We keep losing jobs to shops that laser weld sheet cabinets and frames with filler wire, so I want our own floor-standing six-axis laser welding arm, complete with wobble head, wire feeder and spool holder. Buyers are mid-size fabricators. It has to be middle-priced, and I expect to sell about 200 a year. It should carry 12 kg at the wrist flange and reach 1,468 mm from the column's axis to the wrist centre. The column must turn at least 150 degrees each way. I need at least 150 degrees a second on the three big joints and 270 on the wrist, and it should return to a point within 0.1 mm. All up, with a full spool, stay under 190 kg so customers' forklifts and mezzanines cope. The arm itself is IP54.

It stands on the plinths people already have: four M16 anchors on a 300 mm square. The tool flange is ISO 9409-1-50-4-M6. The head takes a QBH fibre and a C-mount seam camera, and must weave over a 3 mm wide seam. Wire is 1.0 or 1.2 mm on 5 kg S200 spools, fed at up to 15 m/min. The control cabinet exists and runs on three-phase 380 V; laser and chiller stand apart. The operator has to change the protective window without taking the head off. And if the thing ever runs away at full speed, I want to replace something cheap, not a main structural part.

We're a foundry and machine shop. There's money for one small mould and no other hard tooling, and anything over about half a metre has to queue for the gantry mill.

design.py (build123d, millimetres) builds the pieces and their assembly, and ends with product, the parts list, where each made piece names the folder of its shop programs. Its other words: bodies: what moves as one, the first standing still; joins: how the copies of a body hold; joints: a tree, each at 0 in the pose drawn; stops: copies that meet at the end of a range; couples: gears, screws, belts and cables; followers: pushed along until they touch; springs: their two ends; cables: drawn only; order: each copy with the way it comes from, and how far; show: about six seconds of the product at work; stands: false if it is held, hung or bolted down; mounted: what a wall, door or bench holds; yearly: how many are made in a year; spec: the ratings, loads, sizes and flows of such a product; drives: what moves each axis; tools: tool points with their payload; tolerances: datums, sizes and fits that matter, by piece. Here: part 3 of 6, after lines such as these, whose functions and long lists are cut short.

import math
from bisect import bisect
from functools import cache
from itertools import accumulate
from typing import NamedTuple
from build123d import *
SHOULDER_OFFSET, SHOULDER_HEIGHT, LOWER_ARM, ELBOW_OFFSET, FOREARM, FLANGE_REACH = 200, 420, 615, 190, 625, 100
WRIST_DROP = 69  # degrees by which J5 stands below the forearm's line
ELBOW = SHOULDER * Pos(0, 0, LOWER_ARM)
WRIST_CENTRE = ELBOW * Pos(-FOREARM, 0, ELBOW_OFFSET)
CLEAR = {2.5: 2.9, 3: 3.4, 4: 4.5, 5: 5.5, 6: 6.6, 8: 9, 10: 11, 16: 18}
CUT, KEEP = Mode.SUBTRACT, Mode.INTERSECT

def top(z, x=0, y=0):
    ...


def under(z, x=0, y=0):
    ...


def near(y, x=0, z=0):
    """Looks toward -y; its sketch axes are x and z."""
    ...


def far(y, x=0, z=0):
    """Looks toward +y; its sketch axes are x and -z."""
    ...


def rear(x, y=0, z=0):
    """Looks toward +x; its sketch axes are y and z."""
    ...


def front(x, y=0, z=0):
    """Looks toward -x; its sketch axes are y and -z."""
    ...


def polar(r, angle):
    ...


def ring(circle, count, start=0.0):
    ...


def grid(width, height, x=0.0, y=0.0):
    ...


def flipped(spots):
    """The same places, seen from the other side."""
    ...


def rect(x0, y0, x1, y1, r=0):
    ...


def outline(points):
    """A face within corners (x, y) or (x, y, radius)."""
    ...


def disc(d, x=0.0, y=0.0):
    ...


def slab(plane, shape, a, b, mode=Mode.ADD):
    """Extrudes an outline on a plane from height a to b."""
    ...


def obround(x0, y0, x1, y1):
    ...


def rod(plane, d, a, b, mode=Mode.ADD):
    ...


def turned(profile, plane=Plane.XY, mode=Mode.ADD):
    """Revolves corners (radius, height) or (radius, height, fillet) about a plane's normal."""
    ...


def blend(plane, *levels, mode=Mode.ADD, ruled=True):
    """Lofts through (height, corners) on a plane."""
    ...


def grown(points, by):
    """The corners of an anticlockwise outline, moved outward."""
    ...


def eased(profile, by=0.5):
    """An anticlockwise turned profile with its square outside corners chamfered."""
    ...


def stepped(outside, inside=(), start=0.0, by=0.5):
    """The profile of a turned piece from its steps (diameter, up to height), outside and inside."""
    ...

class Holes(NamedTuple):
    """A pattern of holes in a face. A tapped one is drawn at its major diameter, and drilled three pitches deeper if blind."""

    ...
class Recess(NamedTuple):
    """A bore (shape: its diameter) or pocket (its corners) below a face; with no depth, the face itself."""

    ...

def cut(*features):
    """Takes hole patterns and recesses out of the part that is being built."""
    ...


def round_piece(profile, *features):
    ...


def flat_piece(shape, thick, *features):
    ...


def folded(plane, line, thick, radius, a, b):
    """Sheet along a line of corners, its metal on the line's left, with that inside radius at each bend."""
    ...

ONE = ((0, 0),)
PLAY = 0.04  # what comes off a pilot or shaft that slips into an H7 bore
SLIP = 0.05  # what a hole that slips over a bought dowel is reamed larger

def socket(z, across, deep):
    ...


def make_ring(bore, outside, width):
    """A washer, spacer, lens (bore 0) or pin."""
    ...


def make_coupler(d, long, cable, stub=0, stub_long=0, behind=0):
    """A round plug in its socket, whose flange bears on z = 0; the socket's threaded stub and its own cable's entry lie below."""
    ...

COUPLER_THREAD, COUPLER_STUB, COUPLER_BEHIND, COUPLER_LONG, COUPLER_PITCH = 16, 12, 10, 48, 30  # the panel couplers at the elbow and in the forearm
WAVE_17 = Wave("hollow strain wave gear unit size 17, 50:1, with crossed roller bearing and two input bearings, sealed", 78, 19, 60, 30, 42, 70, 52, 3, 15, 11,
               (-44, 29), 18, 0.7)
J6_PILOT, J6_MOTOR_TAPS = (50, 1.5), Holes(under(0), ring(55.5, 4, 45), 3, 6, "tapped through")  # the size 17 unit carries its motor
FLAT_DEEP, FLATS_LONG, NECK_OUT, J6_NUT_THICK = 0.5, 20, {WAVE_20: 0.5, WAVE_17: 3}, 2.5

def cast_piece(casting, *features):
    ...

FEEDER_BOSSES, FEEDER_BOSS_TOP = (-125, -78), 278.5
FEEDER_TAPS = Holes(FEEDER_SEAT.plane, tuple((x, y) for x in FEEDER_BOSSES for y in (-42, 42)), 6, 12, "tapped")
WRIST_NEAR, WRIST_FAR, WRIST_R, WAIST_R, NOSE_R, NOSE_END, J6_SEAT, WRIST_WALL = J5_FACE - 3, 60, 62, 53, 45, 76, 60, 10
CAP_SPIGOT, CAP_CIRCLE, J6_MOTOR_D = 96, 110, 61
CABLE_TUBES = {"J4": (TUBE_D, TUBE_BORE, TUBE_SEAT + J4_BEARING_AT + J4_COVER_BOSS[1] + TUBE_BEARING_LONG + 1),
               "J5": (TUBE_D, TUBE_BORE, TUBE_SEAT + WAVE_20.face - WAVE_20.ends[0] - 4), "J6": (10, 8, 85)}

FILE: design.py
# ================================================================ J6 motor: frameless, on its reducer's input shaft (heights along J6, from the wrist centre)
# A ring nut clamps encoder disc, brake hub, spacer and magnet ring against the shaft's shoulder. With it off, encoder, brake and housing slide off the shaft.
SHIELD_BACK, MOTOR_BACK, ENCODER_BACK, BRAKE_BACK, BRAKE_FACE, MOTOR_FLOOR, STATOR_AT, STATOR_LONG = 9, 15, 19.5, 23, 35, (37, 42), 44, 14
J6_NUT_AT, BRAKE_HUB_AT, MAGNET_AT = J6_SEAT + WAVE_17.ends[0], BRAKE_BACK - 1, STATOR_AT + 1
STATOR_D, AIR_GAP_D, BRAKE_D, SHIELD_BORE, J6_PLUG_AT, J6_PLUG_LONG, LEAD_WAY = J6_PILOT[0], 30, 47, 12, (0, 16), 30, polar(25.5, 112)
MOTOR_HOUSING = stepped([(J6_MOTOR_D, J6_SEAT)], [(STATOR_D, MOTOR_FLOOR[0]), (WAVE_17.neck + 2, MOTOR_FLOOR[1]), (STATOR_D - 3, STATOR_AT), (STATOR_D, J6_SEAT)], MOTOR_BACK)
HOUSING_HOLES = Holes(under(MOTOR_BACK), J6_MOTOR_TAPS.spots, CLEAR[3], J6_SEAT - MOTOR_BACK)
HOUSING_TAPS = Holes(under(MOTOR_FLOOR[0]), ring(39, 3, 90), 3, MOTOR_FLOOR[1] - MOTOR_FLOOR[0], "tapped through")
HOUSING_LEAD_WAY = Holes(under(MOTOR_BACK), flipped([LEAD_WAY]), 6, STATOR_AT - MOTOR_BACK, "flat")
HOUSING_EARTH_SEAT, HOUSING_LUG = Holes(far(J6_MOTOR_D / 2 - 0.5, z=27), ONE, 8, 0, "flat", above=0.5), 1.5  # the housing is left bare, to carry the earth on
HOUSING_EARTH = Holes(HOUSING_EARTH_SEAT.plane, ONE, 3, 5.2, "tapped through")
SHIELD = stepped([(J6_MOTOR_D, MOTOR_BACK), (STATOR_D - PLAY, MOTOR_BACK + 2)], [(SHIELD_BORE, MOTOR_BACK), (STATOR_D - 5, MOTOR_BACK + 2)], SHIELD_BACK)
SHIELD_HOLES = Holes(under(SHIELD_BACK), J6_MOTOR_TAPS.spots, CLEAR[3], MOTOR_BACK - SHIELD_BACK)
SHIELD_PORT = Holes(under(SHIELD_BACK), flipped([J6_PLUG_AT]), 12, MOTOR_BACK - SHIELD_BACK, "tapped through", fine=1)
BRAKE_SEATS = Holes(under(BRAKE_BACK), HOUSING_TAPS.spots, 6, 3)
BRAKE_HOLES = Holes(under(BRAKE_BACK + 3), HOUSING_TAPS.spots, CLEAR[3], MOTOR_FLOOR[0] - BRAKE_BACK - 3)
BRAKE_TAPS = Holes(under(BRAKE_BACK), ring(33.5, 2), 3, 6, "tapped")
# A capsule slip ring takes the head's circuits over J6. Its rotor plugs into the J6 tube, whose rubber-sleeved socket turns it.
SLIP_RING_D, SLIP_RING_LONG, SLIP_RING_FLANGE, SLIP_ROTOR_D, SLIP_ROTOR_OUT, SLIP_SOCKET_LONG = 12.5, 20, 2.5, 6, 7, 12
SLIP_RING_OUTLET = (14, 0, SLIP_RING_LONG + 5)  # the mouth of its angled plug
SLIP_RING_TAPS = Holes(under(SHIELD_BACK), ring(22, 2), 3, MOTOR_BACK - SHIELD_BACK, "tapped through")


def make_j6_motor_housing():
    return round_piece(MOTOR_HOUSING, HOUSING_HOLES, HOUSING_TAPS, HOUSING_LEAD_WAY, HOUSING_EARTH_SEAT, HOUSING_EARTH)


def make_j6_end_shield():
    return round_piece(SHIELD, SHIELD_HOLES, SHIELD_PORT, SLIP_RING_TAPS)


def make_stator():
    return round_piece(stepped([(STATOR_D - PLAY, STATOR_AT + STATOR_LONG)], [(AIR_GAP_D + 0.5, STATOR_AT + STATOR_LONG)], STATOR_AT))


def make_magnet_ring():
    end = J6_SEAT - NECK_OUT[WAVE_17]
    return round_piece(stepped([(AIR_GAP_D - 0.5, end)], [(WAVE_17.shaft + 0.02, end)], MAGNET_AT, 0.3))


def make_brake_magnet():
    # its springs and armature are left off
    return round_piece(stepped([(BRAKE_D, BRAKE_FACE)], [(21, BRAKE_FACE - 3), (33, BRAKE_FACE)], BRAKE_BACK), BRAKE_SEATS, BRAKE_HOLES, BRAKE_TAPS)


def make_brake_plate():
    """The brake's hardened counter plate: the disc's second friction face."""
    return round_piece(stepped([(BRAKE_D, MOTOR_FLOOR[0])], [(21, MOTOR_FLOOR[0])], BRAKE_FACE, 0.3), BRAKE_HOLES)


def on_flats(steps, start):
    """A ring whose bore has the input shaft's two flats."""
    end = steps[-1][1]
    with BuildPart() as rotor:
        turned(stepped(steps, [(WAVE_17.shaft, end)], start, 0.3))
        for turn in (0, -90):
            slab(top(0).rotated((0, 0, turn)), rect(WAVE_17.shaft / 2 - FLAT_DEEP + 0.02, -3, WAVE_17.shaft / 2 + 0.5, 3), start, end)
    return rotor.part


def make_brake_disc():
    return on_flats([(20, BRAKE_FACE - 2.85), (32.6, BRAKE_FACE - 0.15), (WAVE_17.neck, BRAKE_FACE)], BRAKE_HUB_AT)


def make_rotor_spacer():
    return make_ring(WAVE_17.shaft + 0.1, WAVE_17.neck, MAGNET_AT - BRAKE_FACE)


def make_rotor_nut():
    with BuildPart() as nut:
        add(make_ring(WAVE_17.shaft, 21, J6_NUT_THICK))
        for turn in (45, 135, 225, 315):
            slab(top(0).rotated((0, 0, turn)), rect(9.3, -1.5, 12, 1.5), 0, J6_NUT_THICK, CUT)
    return nut.part


def make_encoder_head():
    return round_piece(stepped([(40, BRAKE_BACK)], [(27, BRAKE_BACK)], ENCODER_BACK),
                       Holes(under(ENCODER_BACK), BRAKE_TAPS.spots, CLEAR[3], BRAKE_BACK - ENCODER_BACK))


def make_encoder_disc():
    return on_flats([(26.4, BRAKE_HUB_AT)], J6_NUT_AT + J6_NUT_THICK)


def slip_rotor(gap=0.0):
    return stepped([(SLIP_ROTOR_D + 2 * gap, 3 - gap), (8 + 2 * gap, SLIP_RING_LONG - 3 + gap)], start=-SLIP_ROTOR_OUT, by=0.3)


def make_slip_ring():
    """Its flange bears on z = 0; the rotor stands out toward -z."""
    reach, _, high = SLIP_RING_OUTLET
    with BuildPart() as stator:
        turned(stepped([(SLIP_RING_D, SLIP_RING_LONG), (11, high + 5)]))
        slab(top(0), obround(-15, -7, 15, 7), 0, SLIP_RING_FLANGE)
        rod(rear(0, 0, high), 8, 0, reach)
        turned(slip_rotor(0.05), mode=CUT)
        cut(Holes(top(SLIP_RING_FLANGE), SLIP_RING_TAPS.spots, CLEAR[3], SLIP_RING_FLANGE))
    return stator.part


def make_slip_ring_rotor():
    return round_piece(slip_rotor())


def make_slip_ring_socket():
    # its key and contacts are left plain
    return round_piece(stepped([(CABLE_TUBES["J6"][1] + 0.3, SLIP_SOCKET_LONG)], [(SLIP_ROTOR_D, SLIP_ROTOR_OUT), (0, SLIP_SOCKET_LONG)], 1, 0.3))


def make_j6_plug():
    return make_coupler(16, J6_PLUG_LONG, 6, SHIELD_PORT.d, SHIELD_PORT.depth)


# ================================================================ tool flange: ISO 9409-1-50-4-M6 (heights along J6, from the wrist centre)
J6_FACE, FLANGE_WEB, FLANGE_D, FLANGE_PILOT = J6_SEAT + WAVE_17.face, FLANGE_REACH - 5, 63, 31.5

TOOL_FLANGE = stepped([(FLANGE_D, FLANGE_REACH)], [(WAVE_17.spline, J6_FACE), (10.1, FLANGE_WEB), (FLANGE_PILOT, FLANGE_REACH)], J6_FACE - 2, 0.4)
FLANGE_TAPS = Holes(top(FLANGE_REACH), ring(50, 4, 45), 6, FLANGE_REACH - J6_FACE, "tapped through")
FLANGE_PIN = Holes(top(FLANGE_REACH), ring(50, 1), 6, FLANGE_REACH - J6_FACE, "reamed")
FLANGE_SEATS = Holes(top(FLANGE_REACH), WAVE_17.spline_holes.spots, 6, 3.5, "flat")
FLANGE_HOLES = Holes(top(FLANGE_REACH - 3.5), FLANGE_SEATS.spots, CLEAR[3], FLANGE_REACH - 3.5 - J6_FACE)


def make_tool_flange():
    return round_piece(TOOL_FLANGE, FLANGE_TAPS, FLANGE_PIN, FLANGE_SEATS, FLANGE_HOLES)


TOOL_PLUG_LONG = 40  # its socket shuts the J6 tube; the tool is plugged in before its post is bolted over it


def make_tool_plug():
    return make_coupler(15, TOOL_PLUG_LONG, 5, CABLE_TUBES["J6"][1] - 0.1, 8)


# ================================================================ tool post and cranked bracket
POST_FOOT, POST_D, POST_END, POST_SPIGOT, POST_ROOM = FLANGE_REACH + 12, 28, 178, 10, (17, 146)
POST_BORE = [(3.5, POST_END + 4), (3.5, POST_ROOM[1] + 1.8), (POST_ROOM[0] / 2, POST_ROOM[1]), (POST_ROOM[0] / 2, FLANGE_REACH - 4)]
POST_STEPS = [(FLANGE_PILOT - PLAY, FLANGE_REACH - 4, FLANGE_REACH), (FLANGE_D, FLANGE_REACH, POST_FOOT), (POST_D, POST_FOOT, POST_END),
              (POST_SPIGOT - PLAY, POST_END, POST_END + 4)]
TOOL_POST = eased([(d / 2, z) for d, *ends in POST_STEPS for z in ends] + POST_BORE)
POST_SEATS = Holes(top(POST_FOOT), FLANGE_TAPS.spots, 11, 6.5, "flat")
POST_HOLES = Holes(under(FLANGE_REACH), FLANGE_TAPS.spots, CLEAR[6], 5.5)
POST_PIN = Holes(under(FLANGE_REACH), FLANGE_PIN.spots, FLANGE_PIN.d + SLIP, POST_FOOT - FLANGE_REACH, "reamed")
POST_TAPS = Holes(top(POST_END), ring(20, 4, 45), 4, 10, "tapped")
POST_DOWEL = Holes(top(POST_END), ((0, 10),), 3, 6, "reamed")
TILT = 90 - WRIST_DROP  # of the post from upright; the bracket's crank undoes it
DOWN_THE_POST = Vector(0, 0, -1).rotate(Axis.Y, TILT)
POST_TIP = WRIST_CENTRE * Pos(DOWN_THE_POST * POST_END)
CRANK_THICK, CRANK_WIDE, CRANK_REACH, CRANK_DROP, CRANK_HEEL, CRANK_BEND = 12, 36, 102, 75, 20, 6.5
CRANK_LINE = [polar(CRANK_HEEL, -TILT), (-CRANK_REACH, CRANK_REACH * math.tan(math.radians(TILT))), (-CRANK_REACH, -CRANK_DROP)]
CRANK_SOLE = Plane(DOWN_THE_POST * CRANK_THICK, (0, 1, 0), DOWN_THE_POST)
CRANK_BORE = Holes(CRANK_SOLE, ONE, POST_SPIGOT, CRANK_THICK, "reamed")
CRANK_SEATS = Holes(CRANK_SOLE, POST_TAPS.spots, 7.5, 4.5, "flat")
CRANK_HOLES = Holes(CRANK_SOLE.offset(-4.5), POST_TAPS.spots, CLEAR[4], CRANK_THICK - 4.5)
CRANK_PIN = Holes(CRANK_SOLE, (POST_DOWEL.spots[0][::-1],), POST_DOWEL.d + SLIP, CRANK_THICK, "reamed")
HEAD_SCREWS, HEAD_PINS = grid(20, 30, 0, 25), ((0, 10), (0, 40))
CRANK_HEAD_HOLES = Holes(front(-CRANK_REACH, 0, -CRANK_DROP), flipped(HEAD_SCREWS), CLEAR[5], CRANK_THICK)
CRANK_HEAD_PINS = Holes(CRANK_HEAD_HOLES.plane, flipped(HEAD_PINS), 4 + SLIP, CRANK_THICK, "reamed")


def make_tool_post():
    return round_piece(TOOL_POST, POST_SEATS, POST_HOLES, POST_PIN, POST_TAPS, POST_DOWEL)


def make_cranked_bracket():
    with BuildPart() as bracket:
        folded(near(0), CRANK_LINE, CRANK_THICK, CRANK_BEND, -CRANK_WIDE / 2, CRANK_WIDE / 2)
        cut(CRANK_BORE, CRANK_SEATS, CRANK_HOLES, CRANK_PIN, CRANK_HEAD_HOLES, CRANK_HEAD_PINS)
    return bracket.part


# ================================================================ laser head: z along the nozzle, from the block's underside
# Fibre, hoses, wire liners and the wire nozzle that clamps on the nozzle tube belong to the welding cell
HEAD_FRONT, HEAD_REAR, HEAD_HALF, HEAD_JOINT, HEAD_HIGH, FIBRE_X, BEAM_Z = -23, 69, 35, 27, 84, 47, 42
HEAD = POST_TIP * Pos(-CRANK_REACH - HEAD_REAR, 0, -CRANK_DROP)
HEAD_PLAN = [(HEAD_FRONT, 3 - HEAD_HALF), (HEAD_FRONT + 3, -HEAD_HALF), (HEAD_REAR - 2, -HEAD_HALF), (HEAD_REAR, 2 - HEAD_HALF), (HEAD_REAR, HEAD_JOINT),
             (HEAD_FRONT, HEAD_JOINT)]
OPTIC_D, OPTIC_THREAD, CELL_HALF, CELL_HIGH, DRAWER_THICK, SEAL_PLATE_THICK, LENS_THICK = 20, 20, 22, 36, 10, 1.5, 4
MIRROR_ROOM = Recess(far(HEAD_JOINT), rect(-16, -68, 58, -16, 8.5), 43)
GASKET_LINE, GASKET_CORD, GASKET_WIDE, GASKET_DEEP = grown(MIRROR_ROOM.shape, 2.75), 1.5, 2, 1.2
HEAD_PORTS = Holes(top(HEAD_HIGH), ((0, 0), (FIBRE_X, 0)), OPTIC_THREAD, 9, "tapped", fine=1)
BEAM_HOLE_DEEP = 19  # the beam ways run out through the mirror room's round corners
HEAD_BEAM_HOLES = Holes(top(HEAD_HIGH), HEAD_PORTS.spots, 15, BEAM_HOLE_DEEP)
LENS_SEAT = Recess(under(0), OPTIC_D + 0.1, LENS_THICK + GASKET_DEEP)  # the seal plate holds the lens on its seat through an O-ring
LENS_BORE = Holes(under(0), ONE, 17, BEAM_HOLE_DEEP)
CELL_TAPS = Holes(under(0), grid(35, 35), 3, 8, "tapped")
HEAD_COVER_TAPS = Holes(far(HEAD_JOINT), flipped(grid(82, 58, 23, BEAM_Z)), 3, 9, "tapped")
HEAD_MOUNT_TAPS = Holes(rear(HEAD_REAR), HEAD_SCREWS[2:], 5, 10, "tapped"), Holes(rear(HEAD_REAR), HEAD_SCREWS[:2], 5, 11, "tapped through")
HEAD_DOWELS = Holes(rear(HEAD_REAR), HEAD_PINS, 4, 5, "reamed")
WATER_PORTS = Holes(rear(HEAD_REAR), ((-26.5, 11), (-26.5, 36)), 8, 7, "tapped", fine=1)
WATER_WAYS = Holes(rear(HEAD_REAR), WATER_PORTS.spots, 5, 45, "blind")
WATER_PLUG = Holes(under(0), ((29, 26.5),), 6, 7.5, "tapped")
WATER_LINK = Holes(under(0), WATER_PLUG.spots, 5, 39, "blind")
HEAD_PANEL = Recess(front(HEAD_FRONT), rect(-26, -70, 21, -13, 3.5), 1.5)
HEAD_SLOTS = Recess(near(-HEAD_HALF), rect(28, 26, 62, 36, 3.5), 1.5), Recess(near(-HEAD_HALF), rect(28, 5, 62, 19, 3.5), 1.5)
HEAD_COVER_THICK, GALVO_D = HEAD_HALF - HEAD_JOINT, 22
# The beam leaves the wobble mirror's face, above its axis, and meets the dichroic's face on the nozzle's axis.
# With the pilot beam on, three pull and three push screws tilt the dichroic's holder until the beam stands in the middle of the nozzle.
WOBBLE_THICK, DICHROIC_THICK, COLLIMATOR_FOCUS = 1.6, 3, 50
HOLDER_FACE = far(HEAD_HALF, 0, BEAM_Z + WOBBLE_THICK / math.sqrt(2)).rotated((0, -45, 0))  # on the far side
HOLDER_BORE, HOLDER_GAP, HOLDER_TOP, HOLDER_GROOVE = Recess(HOLDER_FACE, 34, HEAD_COVER_THICK, lead=0.5), 1, 7, (30.8, -5.4, -2.6)
MIRROR_HOLDER = stepped([(HOLDER_BORE.shape - 0.4, HOLDER_GROOVE[1]), HOLDER_GROOVE[::2], (HOLDER_BORE.shape - 0.4, HOLDER_GAP), (46, HOLDER_TOP)],
                        start=-HEAD_COVER_THICK, by=0.15)
DICHROIC_SLOT = Recess(under(-HEAD_COVER_THICK), obround(-14, -0.1, 14, DICHROIC_THICK + 0.1), 5)
HOLDER_TAPS = Holes(HOLDER_FACE, ring(40, 3, 45), 3, HEAD_COVER_THICK, "tapped through")
PULL_HOLES = Holes(top(HOLDER_TOP), HOLDER_TAPS.spots, CLEAR[3], HOLDER_TOP - HOLDER_GAP)
PUSH_TAPS = Holes(top(HOLDER_TOP), ring(40, 3, 105), 3, HOLDER_TOP - HOLDER_GAP, "tapped through")
GALVO_BORE = Holes(far(HEAD_HALF), ((FIBRE_X, -BEAM_Z),), GALVO_D, HEAD_COVER_THICK, "reamed")
GALVO_TAPS = Holes(far(HEAD_HALF, FIBRE_X, BEAM_Z), ring(31, 2, 90), 3, HEAD_COVER_THICK, "tapped through")
HEAD_COVER_HOLES = Holes(far(HEAD_HALF), HEAD_COVER_TAPS.spots, CLEAR[3], HEAD_COVER_THICK)
DRAWER_TAP = Holes(under(0), ((9, -HEAD_JOINT - HEAD_COVER_THICK / 2),), 3, 10, "tapped")
HEAD_COVER = rect(HEAD_FRONT, 0, HEAD_REAR, HEAD_HIGH, 1)
CELL = rect(-CELL_HALF, -CELL_HALF, CELL_HALF, CELL_HALF, 2)
SEAL_PLATE, CELL_TOP = rect(-CELL_HALF, -CELL_HALF, CELL_HALF, HEAD_HALF, 2), top(-SEAL_PLATE_THICK)
SEAL_PLATE_HOLES = Holes(top(0), CELL_TAPS.spots + flipped(DRAWER_TAP.spots), CLEAR[3], SEAL_PLATE_THICK)
# The drawer's two PTFE seals stand 0.3 proud. Each edge that they slide over, at the mouth and round the beam way, is a ramp
DRAWER_HALF, BEAM_WAY, RAMP_ANGLE, RAMP_HIGH = 13, 15, 30, 0.8
RAMP_LONG = RAMP_HIGH / math.tan(math.radians(RAMP_ANGLE))
DRAWER_WAY = Recess(CELL_TOP, rect(-DRAWER_HALF, -DRAWER_HALF, DRAWER_HALF, CELL_HALF + 8, 4.5), DRAWER_THICK)
DRAWER_MOUTH = rect(-DRAWER_HALF, -3, DRAWER_HALF, SEAL_PLATE_THICK + DRAWER_THICK, 0.6)
SEAL_PLATE_BORE, CELL_BORE = [Recess(plane, BEAM_WAY, deep, lead=0.5, flare=RAMP_LONG / RAMP_HIGH)
                              for plane, deep in ((under(-SEAL_PLATE_THICK), SEAL_PLATE_THICK), (DRAWER_WAY.floor, CELL_HIGH - DRAWER_THICK - SEAL_PLATE_THICK))]
NOZZLE_PORT = Holes(under(-CELL_HIGH), ONE, OPTIC_THREAD, 9, "tapped", fine=1)
CELL_SEATS = Holes(under(-CELL_HIGH), CELL_TAPS.spots, 6, CELL_HIGH - 14, "flat")
CELL_HOLES = Holes(CELL_TOP, CELL_TAPS.spots, CLEAR[3], 14 - SEAL_PLATE_THICK)
GAS_PORT = Holes(far(CELL_HALF), ((0, 18),), 5, CELL_HALF - BEAM_WAY / 2 + 0.5, "tapped through")
DRAWER = rect(0.1 - DRAWER_HALF, 0.2 - DRAWER_HALF, DRAWER_HALF - 0.1, HEAD_HALF + 4, 4.5)
WINDOW_D, WINDOW_THICK, WINDOW_SEAL, SEAL_SEAT_DEEP = 22, 2, (17.5, 22.3, 3.3), 3  # each seal's heel is tight in its seat, so it stays in the drawn drawer
WINDOW_SEAT = Recess(top(0), WINDOW_D + 0.2, WINDOW_THICK + SEAL_SEAT_DEEP, lead=0.3)  # the upper seal holds the window down, and bears on the seal plate
DRAWER_GLAND = Recess(under(0.1 - DRAWER_THICK), WINDOW_SEAT.shape, SEAL_SEAT_DEEP, lead=0.3)
DRAWER_HOLES = Holes(top(0), ONE, 17, DRAWER_THICK - 0.1), Holes(top(0), flipped(DRAWER_TAP.spots), CLEAR[3], DRAWER_THICK - 0.1)
NOZZLE_LONG, COLLIMATOR_LONG, CAMERA_TUBE_LONG, C_MOUNT, C_MOUNT_PITCH = 112, 80, 43, 25.4, 25.4 / 32
# Each lens cell is screwed along its tube and locked by a ring. The collimator's sets the focus 12 beyond the tip, and moves it 16 a turn
FIBRE_DEEP, CELL_LONG, CELL_LIP, LOCK_RING_THICK = 22, 9, 0.5, 2.5  # the fibre ends on the socket's step, one focal length from the middle of the lens
LENS_AT = COLLIMATOR_LONG - FIBRE_DEEP - COLLIMATOR_FOCUS - LENS_THICK / 2
LENS_THREAD = Holes(top(20), ONE, OPTIC_THREAD, 15.5, "tapped", fine=1)
C_MOUNT_SEAT, C_MOUNT_BACK, OBJECTIVE_FOCUS = CAMERA_TUBE_LONG - 4, 17.526, 50  # the C-mount's shoulder, and the sensor behind it
OBJECTIVE_AT = C_MOUNT_SEAT + C_MOUNT_BACK - OBJECTIVE_FOCUS - CELL_LONG / 2
OBJECTIVE_THREAD = Holes(under(-8), ONE, 14, 22, "tapped", fine=1)
FIBRE_PORT = Holes(top(COLLIMATOR_LONG), ONE, 22, 9, "tapped", fine=1)
TIP_BORE, TIP_MOUTH, TIP_STEP = 6, 5, 20  # they pass the beam as it wobbles over a seam 3.5 wide


def spigot(d, long=8):
    """A male thread of 1 mm pitch with its relief, below a shoulder at z = 0."""
    return [(d / 2 - 0.7, -long), (d / 2, 0.7 - long), (d / 2, -2), (d / 2 - 0.8, -2), (d / 2 - 0.8, 0)]


NOZZLE_TUBE = [(7, -8), *spigot(OPTIC_THREAD), (11.5, 0), (12, 0.5), (12, 55), (10, NOZZLE_LONG), (4.5, NOZZLE_LONG), (4.5, 60), (7, 60)]
TIP_PORT = Holes(top(NOZZLE_LONG), ONE, 10, 9, "tapped", fine=1)
NOZZLE_TIP = [(TIP_BORE / 2, -8), *spigot(10), (8.5, 0), (8.5, 3), (6.5, 10), (4.2, 12), (3.3, 36), (TIP_MOUTH / 2, 36), (TIP_MOUTH / 2, TIP_STEP),
              (TIP_BORE / 2, TIP_STEP)]
COLLIMATOR = [(7.5, -8), *spigot(OPTIC_THREAD), (14.5, 0), (15, 0.5), (15, COLLIMATOR_LONG - 2), (13, COLLIMATOR_LONG), (10.05, COLLIMATOR_LONG),
              (10.05, LENS_THREAD.plane.origin.Z), (7.5, LENS_THREAD.plane.origin.Z)]
C_MOUNT_RELIEF = (24, C_MOUNT_SEAT, C_MOUNT_SEAT + 1.3)
CAMERA_TUBE = [(6.5, -8), *spigot(OPTIC_THREAD), (12.5, 0), (13, 0.5), (13, 30), (10, 30), (10, C_MOUNT_SEAT - 3), (15, C_MOUNT_SEAT - 3), (15, C_MOUNT_SEAT),
               *[(C_MOUNT_RELIEF[0] / 2, z) for z in C_MOUNT_RELIEF[1:]], (C_MOUNT / 2, C_MOUNT_RELIEF[2]), (C_MOUNT / 2, CAMERA_TUBE_LONG - 0.6),
               (C_MOUNT / 2 - 0.6, CAMERA_TUBE_LONG), (6.5, CAMERA_TUBE_LONG)]


def gasket_band(wide):
    return outline(grown(GASKET_LINE, wide / 2)).cut(outline(grown(GASKET_LINE, -wide / 2))).faces()[0]


def make_head_block():
    optics = MIRROR_ROOM, HEAD_BEAM_HOLES, HEAD_PORTS, LENS_SEAT, LENS_BORE
    with BuildPart() as block:
        slab(top(0), HEAD_PLAN, 0, HEAD_HIGH)
        cut(*optics, CELL_TAPS, HEAD_COVER_TAPS, *HEAD_MOUNT_TAPS, HEAD_DOWELS, WATER_WAYS, WATER_PORTS, WATER_LINK, WATER_PLUG, HEAD_PANEL, *HEAD_SLOTS)
        slab(MIRROR_ROOM.plane, gasket_band(GASKET_WIDE), -GASKET_DEEP, 0, CUT)
    return block.part


def make_cover_gasket():
    with BuildPart() as gasket:
        slab(MIRROR_ROOM.plane, gasket_band(GASKET_CORD - 0.2), -GASKET_DEEP, GASKET_CORD - GASKET_DEEP)
    return gasket.part


def make_head_cover():
    with BuildPart() as cover:
        slab(near(HEAD_HALF), HEAD_COVER, 0, HEAD_COVER_THICK)
        cut(HOLDER_BORE, HOLDER_TAPS, GALVO_BORE, GALVO_TAPS, HEAD_COVER_HOLES, DRAWER_TAP)
    return cover.part


def make_mirror_holder():
    return round_piece(MIRROR_HOLDER, DICHROIC_SLOT, PULL_HOLES, PUSH_TAPS)


def make_seal_plate():
    with BuildPart() as plate:
        slab(top(0), SEAL_PLATE, -SEAL_PLATE_THICK, 0)
        slab(rear(0, HEAD_HALF, -SEAL_PLATE_THICK), [(-RAMP_LONG, 0), (0, 0), (0, RAMP_HIGH)], -CELL_HALF, CELL_HALF, CUT)
        cut(SEAL_PLATE_BORE, SEAL_PLATE_HOLES)
    return plate.part


def make_window_housing():
    with BuildPart() as cell:
        slab(top(0), CELL, -CELL_HIGH, -SEAL_PLATE_THICK)
        blend(far(CELL_HALF), (-RAMP_LONG, DRAWER_MOUTH), (0, grown(DRAWER_MOUTH, RAMP_HIGH)), mode=CUT)
        cut(DRAWER_WAY, CELL_BORE, NOZZLE_PORT, CELL_SEATS, CELL_HOLES, GAS_PORT)
    return cell.part


def make_window_drawer():
    with BuildPart() as drawer:
        slab(top(0), DRAWER, 0.1 - DRAWER_THICK, 0)
        cut(WINDOW_SEAT, *DRAWER_HOLES, DRAWER_GLAND)
    return drawer.part


@cache
def make_window_seal():
    """A U that opens toward the bore; the spring inside it spreads its two lips."""
    bore, heel, high = WINDOW_SEAL[0] / 2, WINDOW_SEAL[1] / 2, WINDOW_SEAL[2] / 2
    lip = [(heel, high - 0.5), (heel - 0.2, high - 0.3), (bore + 0.9, high), (bore + 0.4, high), (bore, high - 0.3), (bore, high - 0.6), (heel - 0.8, high - 0.8)]
    return round_piece([*lip, *flipped(lip)[::-1]])


def make_nozzle_tube():
    return round_piece(NOZZLE_TUBE, TIP_PORT)


def make_nozzle_tip():
    return round_piece(NOZZLE_TIP)


def make_collimator_tube():
    return round_piece(COLLIMATOR, FIBRE_PORT, LENS_THREAD)


def make_camera_tube():
    return round_piece(CAMERA_TUBE, OBJECTIVE_THREAD)


def make_lens_cell():
    return round_piece(stepped([(LENS_THREAD.d, CELL_LONG)], [(15, CELL_LIP), (16, CELL_LIP + LENS_THICK), (15, CELL_LONG)], by=0.3))


def make_objective_cell():
    return round_piece(stepped([(OBJECTIVE_THREAD.d, CELL_LONG)], [(10, CELL_LIP), (11, CELL_LIP + 2), (10, 3), (11, 6), (10, CELL_LONG)], by=0.3))


def make_fibre_socket():
    # the bayonet and the interlock contacts are left plain
    return round_piece(stepped([(OPTIC_D + 0.06, -8), (FIBRE_PORT.d, 0), (25, 3)], [(8, -FIBRE_DEEP), (15.5, 3)], -28))


def make_camera():
    with BuildPart() as camera:
        slab(top(0), rect(-19, -19, 19, 19, 3), 1, 44)
        rod(top(0), 37, -4, 1)
        rod(top(0), 8, 44, 53)
        rod(top(0), C_MOUNT, -4, 1, CUT)
    return camera.part


def make_dichroic_mirror():
    return flat_piece(rect(-12, 0, 12, DICHROIC_THICK), 44)


def make_galvanometer():
    """Its flange bears on z = 0; the mirror is toward -z."""
    with BuildPart() as motor:
        turned(stepped([(GALVO_D - PLAY, 22)], [(4.1, 10), (0, 22)], -23))
        slab(top(0), obround(-8, -20, 8, 20), 0, 3)
        rod(top(0), 12.2, -18.1, 6.1, CUT)
        rod(top(0), 4.1, -23, 10, CUT)
        cut(Holes(top(3), GALVO_TAPS.spots, CLEAR[3], 3))
    return motor.part


def make_wobble_mirror():
    with BuildPart() as rotor:
        turned(stepped([(4, -18), (12, 6), (4, 9)], start=-28))
        slab(top(0), rect(-9, -WOBBLE_THICK / 2, 9, WOBBLE_THICK / 2), -HEAD_HALF - 8, -27)
    return rotor.part


@cache
def make_coupling(d, long, stub=5):
    """A push-in hose coupling on a fine thread."""
    return round_piece(stepped([(d, 0), (d + 6, long * 0.3), (d + 3, long * 0.7), (d + 5, long)], [(d - 3.5, long)], -stub))


# ================================================================ wire feeder: about the middle of its underside
FEEDER_AT = (-62, -10, FEEDER_BOSS_TOP + 6.5)
FEEDER = ELBOW * Pos(FEEDER_AT)
CASE_HALF, CASE_SHEET, CASE_BEND, CASE_FLOOR, END_DEEP, END_WALL, END_LIP = 76, 1.2, 1.5, 3, 14, 3.5, 12
CASE_SIDE = [(66, 0), (76, 48), (76, 114), (66, 162)]  # y, z
CASE_SECTION = [(y, z, 3) for y, z in CASE_SIDE] + [(-y, z, 3) for y, z in CASE_SIDE[::-1]]
DOOR_SIDE, HINGE_AT, HINGE_HALF, KNUCKLE_D, KNUCKLES, LEAF_THICK = [(-y, z) for y, z in CASE_SIDE[::-1]], (-62.6, CASE_SIDE[-1][1]), 63, 5, 7, 1
HOOD_LINE, DOOR_LINE = [*CASE_SIDE, (HINGE_AT[0] + 3, HINGE_AT[1])], [(-66.5, 159.6), *DOOR_SIDE[1:]]
WIRE_Y, WIRE_Z, BUSH_HOLE = -38, 72, 16


def facet(a, b, along):
    """The outside of the case's sheet between two corners, that far from the first."""
    way = Vector(0, b[0] - a[0], b[1] - a[1]).normalized()
    return Plane(Vector(0, *a) + way * along, (1, 0, 0), (0, way.Z, -way.Y))


PANEL_SPOTS = ((-CASE_HALF + 6, 0), (CASE_HALF - 6, 0))
HOOD_HOLES = [Holes(facet(*CASE_SIDE[:2], 20), PANEL_SPOTS, 3.4, CASE_SHEET), Holes(facet(*CASE_SIDE[2:], 30), PANEL_SPOTS, 3.4, CASE_SHEET),
              Holes(top(HINGE_AT[1]), grid(2 * PANEL_SPOTS[1][0], 80), 3.4, CASE_SHEET)]
# Rivets hold the hinge under hood and door, and the latch plate and a stiffener behind the door.
HOOD_RIVETS, DOOR_RIVETS, LATCH_RIVETS, STIFFENER_RIVETS = [
    Holes(plane, ((-57, 0), (57, 0)), 3.2, CASE_SHEET + LEAF_THICK)
    for plane in (top(HINGE_AT[1], 0, HINGE_AT[0] + 13), facet(*DOOR_SIDE[:2], 19), facet(*DOOR_SIDE[2:], 29), facet(*DOOR_SIDE[1:3], 33))]
LATCH_HOLE = Holes(facet(*DOOR_SIDE[2:], 22), ((4, 0),), BUSH_HOLE + 0.3, CASE_SHEET + LEAF_THICK)
LATCH_GRIP, CAM_THICK, CAM_REACH, CAM_SQUARE = 13, 2, 31, 6
LATCH_SLOT = Recess(top(CASE_FLOOR), rect(-17, -53.5, 25, -49, 1), CASE_FLOOR)  # the latch's cam turns into it
PLATE_NEAR, PLATE_FAR = -22, -12  # the drive plate
END_SCREWS = ((17, 28), (17, 139))
FLOOR_OUTLINE = rect(-CASE_HALF, -64.5, CASE_HALF, 64.5, 2)
FLOOR_END_HOLES = Holes(under(0), grid(2 * CASE_HALF - 12, 80), 3.4, CASE_FLOOR)
FLOOR_MOUNT_HOLES = Holes(top(CASE_FLOOR), grid(80, 108), CLEAR[5], CASE_FLOOR)
FLOOR_DRIVE_HOLES = Holes(under(0), ((-46, 17), (50, 17)), CLEAR[4], CASE_FLOOR)


END_BORDER = (5, 1)  # width and height of the raised border round the end's panel
END_RIB, END_SLEEVE = (9, 5.4), 6  # the ribs that take the screws, and the sleeves that spare the plastic their load
# One moulding serves at both ends, so it has the hood's pilot holes on both sides.
END_PILOTS = [holes._replace(spots=tuple(p for p in holes.spots if holes.plane.from_local_coords(p).X > 0), d=2.3, depth=holes.depth + END_RIB[0] + 1)
              for holes in (*HOOD_HOLES, *[holes._replace(plane=Plane(Rot(0, 0, 180) * Location(holes.plane))) for holes in HOOD_HOLES[:2]], FLOOR_END_HOLES)]
END_HOLES = [Holes(rear(CASE_HALF + END_DEEP), spots, d, END_WALL)
             for spots, d in ((((WIRE_Y, WIRE_Z), (-WIRE_Y, WIRE_Z)), BUSH_HOLE + 0.3), (END_SCREWS, END_SLEEVE + 0.3))]


@cache
def feeder_end_moulding():
    """As it stands at the rear: its outside, and the room that the mould's core forms."""
    rim = [(y, max(z, CASE_FLOOR - CASE_SHEET), r) for y, z, r in CASE_SECTION]
    lip = grown(rim, -CASE_SHEET - 0.05)
    with BuildPart() as skin:
        blend(rear(CASE_HALF), (0, grown(rim, 0.5)), (6, grown(rim, 0.35)), (END_DEEP + END_BORDER[1], grown(rim, -9)))
        blend(rear(CASE_HALF + END_DEEP), (0, grown(rim, -10 - END_BORDER[0])), (2 * END_BORDER[1], grown(rim, -8 - END_BORDER[0])), mode=CUT)
        blend(rear(CASE_HALF), (0, lip), (-END_LIP, grown(lip, -0.15)))
    with BuildPart() as room:
        blend(rear(CASE_HALF), (-END_LIP, grown(lip, -2.3)), (5.5, grown(lip, -2.55)), (END_DEEP - END_WALL, grown(lip, -7.8)))
        for pilots in END_PILOTS:
            rib = rect(-END_RIB[0], -END_RIB[1] / 2, 0, END_RIB[1] / 2, 1.2)
            for place in pilots.places(END_RIB[0] + 1 - pilots.depth):
                blend(Plane((CASE_HALF, place.position.Y, place.position.Z), pilots.plane.z_dir, (1, 0, 0)), (-END_LIP - 1, grown(rib, -0.1)),
                      (END_DEEP, grown(rib, 0.2)), mode=CUT)
        add([solid for holes in END_HOLES for solid in holes.solids()])
    return skin.part, room.part


def make_feeder_end():
    return cast_piece(feeder_end_moulding(), *END_PILOTS)


def case_panel(line, half, *holes):
    with BuildPart() as panel:
        folded(rear(0), line, CASE_SHEET, CASE_BEND, -half, half)
        cut(*holes)
    return panel.part


def make_feeder_hood():
    return case_panel(HOOD_LINE, CASE_HALF, *HOOD_HOLES, HOOD_RIVETS)


def make_feeder_door():
    return case_panel(DOOR_LINE, CASE_HALF - 0.5, DOOR_RIVETS, LATCH_RIVETS, STIFFENER_RIVETS, LATCH_HOLE)


def make_feeder_floor():
    return flat_piece(FLOOR_OUTLINE, CASE_FLOOR, FLOOR_END_HOLES, FLOOR_MOUNT_HOLES, FLOOR_DRIVE_HOLES, LATCH_SLOT)


def hinge_leaf(rivets, span, own):
    """A leaf under the sheet that has those rivets, with every other knuckle; the first leaf has the pin."""
    line, long = rear(-HINGE_HALF, *HINGE_AT), 2 * HINGE_HALF / KNUCKLES
    with BuildPart() as leaf:
        slab(rivets.plane, rect(-HINGE_HALF, span[0], HINGE_HALF, span[1]), -rivets.depth, -CASE_SHEET)
        for k in range(own, KNUCKLES, 2):
            rod(line, KNUCKLE_D, k * long, (k + 1) * long)
        for k in range(1 - own, KNUCKLES, 2):
            rod(line, KNUCKLE_D + 0.4, k * long - 0.1, (k + 1) * long + 0.1, CUT)
        rod(line, 2 + 0.05 * own, 0, 2 * HINGE_HALF, CUT if own else Mode.ADD)
        cut(rivets)
    return leaf.part


def make_hood_leaf():
    return hinge_leaf(HOOD_RIVETS, (-13, 6), 0)


def make_door_leaf():
    return hinge_leaf(DOOR_RIVETS, (-6, 19), 1)


LATCH_PLATE_HOLES = [holes._replace(plane=top(LEAF_THICK), depth=LEAF_THICK,
                                    spots=tuple(tuple(LATCH_HOLE.plane.to_local_coords(place.position))[:2] for place in holes.places()))
                     for holes in (LATCH_HOLE, LATCH_RIVETS)]


def make_latch_plate():
    return flat_piece(rect(-HINGE_HALF, -14, HINGE_HALF, 14, 3), LEAF_THICK, *LATCH_PLATE_HOLES)


def make_door_stiffener():
    return flat_piece(rect(-HINGE_HALF, -10, HINGE_HALF, 10, 3), LEAF_THICK, STIFFENER_RIVETS._replace(plane=top(LEAF_THICK), depth=LEAF_THICK))


def make_door_latch():
    return round_piece(stepped([(BUSH_HOLE, 0), (21, 2)], [(10.1, 2)], 0.1 - LATCH_GRIP))


LATCH_TAP = Holes(under(0.2 - LATCH_GRIP - CAM_THICK), ONE, 4, 10, "tapped")


def make_latch_knob():
    with BuildPart() as knob:
        turned(stepped([(10, 2.1), (18, 4)], start=-LATCH_GRIP))
        slab(top(4), rect(-2, -8, 2, 8, 1.5), 0, 5)
        slab(LATCH_TAP.plane, list(grid(CAM_SQUARE, CAM_SQUARE)), 0.2 - CAM_THICK, 0)
        cut(LATCH_TAP)
    return knob.part


def make_latch_cam():
    return flat_piece(obround(-6, -CAM_REACH, 6, 6), CAM_THICK, Recess(top(CAM_THICK), list(grid(CAM_SQUARE + 0.05, CAM_SQUARE + 0.05)), CAM_THICK))


# ---------------------------------------------------------------- feed drive: two geared rolls, two sprung pressure rolls
FEED_MODULE, ROLL_TEETH, PINION_TEETH, FEED_BACKLASH, ROLL_D, ROLL_X, GEAR_WIDE, AXLE_D, AXLE_LONG = 1, 36, 20, 0.1, 30, 26, 8, 8, 20
ROLL_Z = WIRE_Z - ROLL_D / 2
PINION_Z = ROLL_Z - math.sqrt((FEED_MODULE * (ROLL_TEETH + PINION_TEETH) / 2) ** 2 - ROLL_X**2)
ARM_PIVOT, PRESSURE_ROLL, STUD_X, ARM_THICK, ARM_TOP, POST_TOP, CHEEK_TOP = (10, 102), (ROLL_X, WIRE_Z + 10), 54, 10, 102, 78, 89
PLATE_FRONT = -CASE_HALF - END_DEEP + END_WALL
DRIVE_PLATE = [(-60, CASE_FLOOR, 2), (62, CASE_FLOOR, 2), (62, 40, 7), (68, 48, 7), (68, 100, 6), (46, 100, 5), (46, 114, 5), (-46, 114, 5), (-46, 100, 5),
               (-68, 100, 5), (-68, 146, 3), (PLATE_FRONT, 146, 2), (PLATE_FRONT, 18, 2), (-60, 18, 7)]
PLATE_FACE = near(PLATE_NEAR)
both = lambda x, z: ((-x, z), (x, z))
AXLE_TAPS = Holes(PLATE_FACE, (*both(ROLL_X, ROLL_Z), *both(*ARM_PIVOT)), 6, PLATE_FAR - PLATE_NEAR, "tapped through")
GEARMOTOR_BORE = Recess(near(PLATE_NEAR, 0, PINION_Z), 22, PLATE_FAR - PLATE_NEAR, lead=0.5)
GEARMOTOR_SEATS = Holes(GEARMOTOR_BORE.plane, ring(34, 4), 7.5, 4.5, "flat")
GEARMOTOR_HOLES = Holes(GEARMOTOR_BORE.plane.offset(-4.5), GEARMOTOR_SEATS.spots, CLEAR[4], 5.5)
GUIDE_POST_HOLES = Holes(PLATE_FACE, both(STUD_X, 58), CLEAR[5], PLATE_FAR - PLATE_NEAR)
PLATE_FOOT_TAPS = Holes(under(CASE_FLOOR), FLOOR_DRIVE_HOLES.spots, 4, 10, "tapped")
PLATE_END_TAPS = Holes(front(PLATE_FRONT), tuple((-y, -z) for y, z in END_SCREWS), 4, 10, "tapped")
CENTRE_GUIDE, CENTRE_GUIDE_DEEP = rect(-9, 68, 9, 80, 1), 21  # it leads the wire from one pair of rolls to the next
CENTRE_GUIDE_HOLES = Holes(PLATE_FACE, both(4.5, 74), CLEAR[4], PLATE_FAR - PLATE_NEAR)
CENTRE_GUIDE_TAPS = Holes(far(PLATE_NEAR), flipped(CENTRE_GUIDE_HOLES.spots), 4, 8, "tapped")
CENTRE_GUIDE_BORE, FUNNEL_D = Holes(rear(9), ((WIRE_Y, WIRE_Z),), 1.6, 18), 6
GUIDE_POST = rect(-8, 51, 8, CHEEK_TOP, 1)
POST_DEEP, ROLL_SPACER = 24, 3.2
GUIDE_BORE = Holes(rear(8), ((WIRE_Y, WIRE_Z),), 6, 16, "reamed")
GUIDE_POST_TAP = Holes(far(PLATE_NEAR), ((0, -58),), 5, 10, "tapped")
GUIDE_D = 5.97  # the wire guides wear: a set screw holds each
GUIDE_TAP = Holes(near(PLATE_NEAR - POST_DEEP), ((0, WIRE_Z),), 3, 5.4, "tapped through")
# Each stud swings out of its arm's notch toward the door, with its spring as set; the arm then lifts for threading.
STUD_PIVOT, STUD_D, STUD_SHOULDER, STUD_THREAD, CUP_THICK, CUP_HIGH = (PLATE_NEAR - 6, 84.5), 7, 16.5, (28, 44), 2.5, 14.5
CUP_AT = ARM_TOP - STUD_PIVOT[1]
POST_FORK = [Recess(top(CHEEK_TOP), shape, CHEEK_TOP - POST_TOP)
             for shape in (rect(-14, -54, 14, STUD_PIVOT[0] - 6, 5), rect(-STUD_D / 2 - 0.1, -42, STUD_D / 2 + 0.1, PLATE_NEAR + 5, 3.5))]
STUD_PIN = Holes(rear(8), (STUD_PIVOT,), 3, 16, "reamed")
STUD = stepped([(STUD_D, STUD_SHOULDER), (5, STUD_THREAD[1])], start=-4)
STUD_EYE = Holes(rear(STUD_D / 2), ONE, STUD_PIN.d + 0.1, STUD_D)
SPRING_CUP = [(2.6, 0), (5, 0), (6.5, CUP_THICK - 0.5), (6.5, CUP_THICK), (3.4, CUP_THICK), (3.4, CUP_HIGH), (2.6, CUP_HIGH)]
PRESSURE_ARM = [(2, 94, 6), (19, 77, 5), (34, 77, 5), (43, 92, 7), (62, 92, 2), (62, ARM_TOP, 2), (26, ARM_TOP, 7), (17, 110, 6), (2, 110, 6)]
# The gear runs on two flanged bushes. Its roll comes off over the axle's head, and is turned round for the other wire.
BUSH_D, BUSH_FLANGE, BUSH_LONG, GEAR_HUB, ROLL_WIDE = 10, 1, 9, 16, 10
FEED_GEAR = stepped([(FEED_MODULE * (ROLL_TEETH + 2), 1 + GEAR_WIDE), (GEAR_HUB - PLAY, AXLE_LONG - BUSH_FLANGE - 0.1)], [(BUSH_D, AXLE_LONG - BUSH_FLANGE - 0.1)],
                    BUSH_FLANGE + 0.1, 0.3)
ROLL_TAPS = Holes(top(1 + GEAR_WIDE), ring(23, 2), 3, GEAR_WIDE - BUSH_FLANGE + 0.9, "tapped through")
ROLL_HOLES = Holes(top(ROLL_WIDE), ROLL_TAPS.spots, CLEAR[3], ROLL_WIDE)
FEED_ROLL = stepped([(ROLL_D, ROLL_WIDE)], [(GEAR_HUB, ROLL_WIDE)], by=0.3)
GROOVE_AT, GROOVE_ANGLE, GROOVE_FLOOR = PLATE_NEAR - WIRE_Y - 1 - GEAR_WIDE, 40, 0.4
WIRE_GROOVES = ((1.0, GROOVE_AT), (1.2, ROLL_WIDE - GROOVE_AT))  # wire, and height; half of the wire stands out of its V
FEED_PINION = stepped([(FEED_MODULE * (PINION_TEETH + 2), 1 + GEAR_WIDE), (16, 17)], [(8, 17)], 1, 0.3)
PINION_TAP = Holes(rear(8, 0, 13), ONE, 4, 4.8, "tapped through")
FEED_SPRING = {"wire": 1.4, "outer": 10, "active_coils": 5, "free_length": 22, "fitted_length": 16}
ADJUSTER = stepped([(14, 6), (18, 22)])
ADJUSTER_TAP = Holes(under(0), ONE, 5, 15, "tapped")
BEZEL_STUB = 12
BEZEL = eased([(6, -BEZEL_STUB), *spigot(BUSH_HOLE, BEZEL_STUB), (15.5, 0), (15.5, 3), (6, 3)])
GUIDE_NOSE = 23  # from the guide post's outer face to the rolls


def flank(module, teeth, backlash, steps=4):
    """Points (radius, angle from the tooth's middle) up an involute flank of 20 degrees."""
    pitch = module * teeth / 2
    base, root, involute = pitch * math.cos(math.radians(20)), pitch - 1.25 * module, lambda a: math.tan(a) - a
    half = (math.pi * module / 2 - backlash) / (2 * pitch) + involute(math.radians(20))
    radii = [root + (2.25 * module) * k / steps for k in range(steps + 1)]
    return [(r, math.degrees(half - involute(math.acos(min(base / r, 1))))) for r in radii]


def gear_outline(teeth):
    """A tooth stands on +x."""
    side, edges = flank(FEED_MODULE, teeth, FEED_BACKLASH), []
    for turn in (360 * k / teeth for k in range(teeth)):
        up, down = [Vector(*polar(r, turn - a)) for r, a in side], [Vector(*polar(r, turn + a)) for r, a in side[::-1]]
        following = Vector(*polar(side[0][0], turn + 360 / teeth - side[0][1]))
        edges += [Edge.make_spline(up), Edge.make_line(up[-1], down[0]), Edge.make_spline(down), Edge.make_line(down[-1], following)]
    return Face(Wire(edges))


def toothed(profile, teeth, *features):
    with BuildPart() as gear:
        turned(profile)
        slab(top(0), disc(60).cut(gear_outline(teeth)).faces()[0], 0, 1 + GEAR_WIDE, CUT)
        cut(*features)
    return gear.part

@cache
def make_feed_gear():
    return toothed(FEED_GEAR, ROLL_TEETH, ROLL_TAPS)


@cache
def make_gear_bush():
    return round_piece(stepped([(13, BUSH_FLANGE), (BUSH_D + 0.04, BUSH_LONG)], [(AXLE_D + 0.02, BUSH_LONG)], by=0.3))


def groove_depth(wire):
    half = math.radians(GROOVE_ANGLE / 2)
    return (wire / math.sin(half) - GROOVE_FLOOR / math.tan(half)) / 2


@cache
def make_feed_roll():
    with BuildPart() as roll:
        turned(FEED_ROLL)
        for wire, z in WIRE_GROOVES:
            floor, mouth = ROLL_D / 2 - groove_depth(wire), wire / 2 / math.cos(math.radians(GROOVE_ANGLE / 2))
            turned([(floor, z - GROOVE_FLOOR / 2), (ROLL_D / 2, z - mouth), (ROLL_D / 2, z + mouth), (floor, z + GROOVE_FLOOR / 2)], mode=CUT)
        cut(ROLL_HOLES)
    return roll.part


def make_feed_pinion():
    return toothed(FEED_PINION, PINION_TEETH, PINION_TAP)


def roll_turn(x):
    """How far a roll at x is turned to mesh with the pinion."""
    toward = math.degrees(math.atan2(ROLL_Z - PINION_Z, x))
    return toward + 180 + (toward * PINION_TEETH + 180) / ROLL_TEETH


def make_drive_plate():
    with BuildPart() as plate:
        slab(PLATE_FACE, DRIVE_PLATE, PLATE_NEAR - PLATE_FAR, 0)
        cut(AXLE_TAPS, GEARMOTOR_BORE, GEARMOTOR_SEATS, GEARMOTOR_HOLES, GUIDE_POST_HOLES, CENTRE_GUIDE_HOLES, PLATE_FOOT_TAPS, PLATE_END_TAPS)
    return plate.part


@cache
def make_guide_post():
    with BuildPart() as post:
        slab(PLATE_FACE, GUIDE_POST, 0, POST_DEEP)
        cut(GUIDE_BORE, GUIDE_POST_TAP, GUIDE_TAP, *POST_FORK, STUD_PIN)
    return post.part


def make_centre_guide():
    with BuildPart() as guide:
        slab(PLATE_FACE, CENTRE_GUIDE, 0, CENTRE_GUIDE_DEEP)
        cut(CENTRE_GUIDE_TAPS, CENTRE_GUIDE_BORE)
        turned([(0, -FUNNEL_D / 2), (FUNNEL_D / 2, 0), (0, 0)], Plane(CENTRE_GUIDE_BORE.places()[0]), CUT)
    return guide.part


@cache
def make_pressure_stud():
    return round_piece(STUD, STUD_EYE)


@cache
def make_spring_cup():
    return round_piece(SPRING_CUP)


def arm_features(side):
    """Outline, eye, the roll's thread and the stud's notch; side 1 is the rear arm, -1 its mirror image."""
    handed = lambda points: [(side * x, *rest) for x, *rest in points]
    x, half = side * STUD_X, STUD_D / 2 + 0.2
    return (handed(PRESSURE_ARM), Holes(top(ARM_THICK), tuple(handed([ARM_PIVOT])), AXLE_D, ARM_THICK - 0.2, "reamed"),
            Holes(top(ARM_THICK), tuple(handed([PRESSURE_ROLL])), 6, ARM_THICK - 0.2, "tapped through"),
            Recess(far(ARM_TOP), obround(x - half, -ARM_THICK - 6, x + half, STUD_PIVOT[0] - PLATE_NEAR + STUD_D / 2), 10))


def pressure_arm(side):
    shape, *features = arm_features(side)
    with BuildPart() as arm:
        slab(top(0), shape, 0.2, ARM_THICK - 0.2)
        cut(*features)
    return arm.part


def make_pressure_arm():
    return pressure_arm(1)


def make_front_pressure_arm():
    return pressure_arm(-1)


OUTLET_LONG, INLET_LONG, GUIDE_TUBE_D, LINER_BORE = 65, 35, 11, 5.2


def wire_guide(long):
    """A funnel leads from the liner's seat into the nose."""
    r = GUIDE_TUBE_D / 2
    return eased([(GUIDE_D / 2, -GUIDE_NOSE), (GUIDE_D / 2, 0), (r, 0), (r, long - 0.3), (r - 0.3, long), (LINER_BORE / 2, long), (LINER_BORE / 2, 4), (1.25, 3.5),
                  (1.25, -GUIDE_NOSE)])


def liner_port(long):
    """For the coupling whose collet grips the liner."""
    return Holes(top(long), ONE, 8, 7, "tapped", fine=1)


def make_outlet_tube():
    return round_piece(wire_guide(OUTLET_LONG), liner_port(OUTLET_LONG))


def make_inlet_tube():
    return round_piece(wire_guide(INLET_LONG), liner_port(INLET_LONG))


def make_adjuster():
    return round_piece(ADJUSTER, ADJUSTER_TAP)


def make_bezel():
    return round_piece(BEZEL)


def coil(spring):
    """The room that a coil spring takes as fitted."""
    return round_piece([(spring["outer"] / 2 - spring["wire"], 0), (spring["outer"] / 2, 0), (spring["outer"] / 2, spring["fitted_length"]),
                        (spring["outer"] / 2 - spring["wire"], spring["fitted_length"])])


def make_pressure_spring():
    return coil(FEED_SPRING)


@cache
def make_shoulder_screw(long):
    with BuildPart() as screw:
        turned(stepped([(6, 0), (AXLE_D - 0.03, long), (13, long + 5.5)], start=-9.5, by=0.3))
        socket(long + 5.5, 4, 3)
    return screw.part


GEARMOTOR_TAPS = Holes(top(0), GEARMOTOR_SEATS.spots, 4, 8, "tapped")
GEARMOTOR_PLUG = (25, PLATE_FAR + WIRE_Y)  # x of its mouth, and z. A short lead joins it to the feeder's plug in the rear end


def make_gearmotor():
    reach, z = GEARMOTOR_PLUG
    with BuildPart() as motor:
        turned(stepped([(30, -58), (38, -30), (42, 0), (GEARMOTOR_BORE.shape - PLAY, 2)], [(0, -54.1), (24.2, -31.9), (8.1, 2)], -70))
        slab(rear(0, 0, z), rect(-8, -5, 8, 5, 1.5), 15, reach)
        cut(GEARMOTOR_TAPS)
    return motor.part


def make_feeder_plug():
    return make_coupler(19, COUPLER_LONG, 6, BUSH_HOLE, COUPLER_STUB, COUPLER_BEHIND)


def make_gearmotor_shaft():
    return round_piece(stepped([(24, -32), (7.98, 27)], start=-54), Recess(rear(3.5), rect(-5, 14, 5, 28), above=1))


# ---------------------------------------------------------------- feeder platform: a slotted channel on the elbow's bosses
PLATFORM_TOP, PLATFORM_SHEET, PLATFORM_HALF = -4, 2.5, 74
PLATFORM_ENDS = (-136, 136)
PLATFORM_SIDE = [(-136, 0), (-136, -24, 2), (-24, -24, 4), (-14, -37, 4), (50, -37, 1), (50, -43, 2), (57, -43, 2), (57, -37, 1), (118, -37, 2),
                 (118, -31, 1), (136, -31, 2), (136, 0)]  # x, and height from the top
PLATFORM_SLOTS = [rect(-98, -20, -86, -11, 1.5), obround(-68, -20, -28, -14), *[obround(x, -17, x + 10, -12) for x in range(-6, 70, 18)],
                  rect(78, -28, 86, -19, 1.5), rect(100, -28, 108, -19, 1.5), rect(120, -27, 132, -13, 1.5), *[disc(4, x, -13) for x in (-127, -114, -77, 93)]]
PLATFORM_HOLES = Holes(top(PLATFORM_TOP), tuple((x - FEEDER_AT[0], y - FEEDER_AT[1]) for x, y in FEEDER_TAPS.spots), CLEAR[6], PLATFORM_SHEET)
TIE_BAR, TIE_BAR_THICK = rect(101, -57, 135, -43, 2), 4  # it stands on two spacers; the cell's hoses are strapped to it
TIE_BAR_HOLES = Holes(top(TIE_BAR_THICK), ((109, -50), (127, -50)), CLEAR[5], TIE_BAR_THICK)
PLATFORM_NUT_HOLES = Holes(top(PLATFORM_TOP), FLOOR_MOUNT_HOLES.spots + TIE_BAR_HOLES.spots, 6.4, PLATFORM_SHEET, "reamed")  # for M5 self-clinching nuts
PLATFORM_LINE = [(PLATFORM_HALF, PLATFORM_TOP - 46), (PLATFORM_HALF, PLATFORM_TOP), (-PLATFORM_HALF, PLATFORM_TOP), (-PLATFORM_HALF, PLATFORM_TOP - 46)]
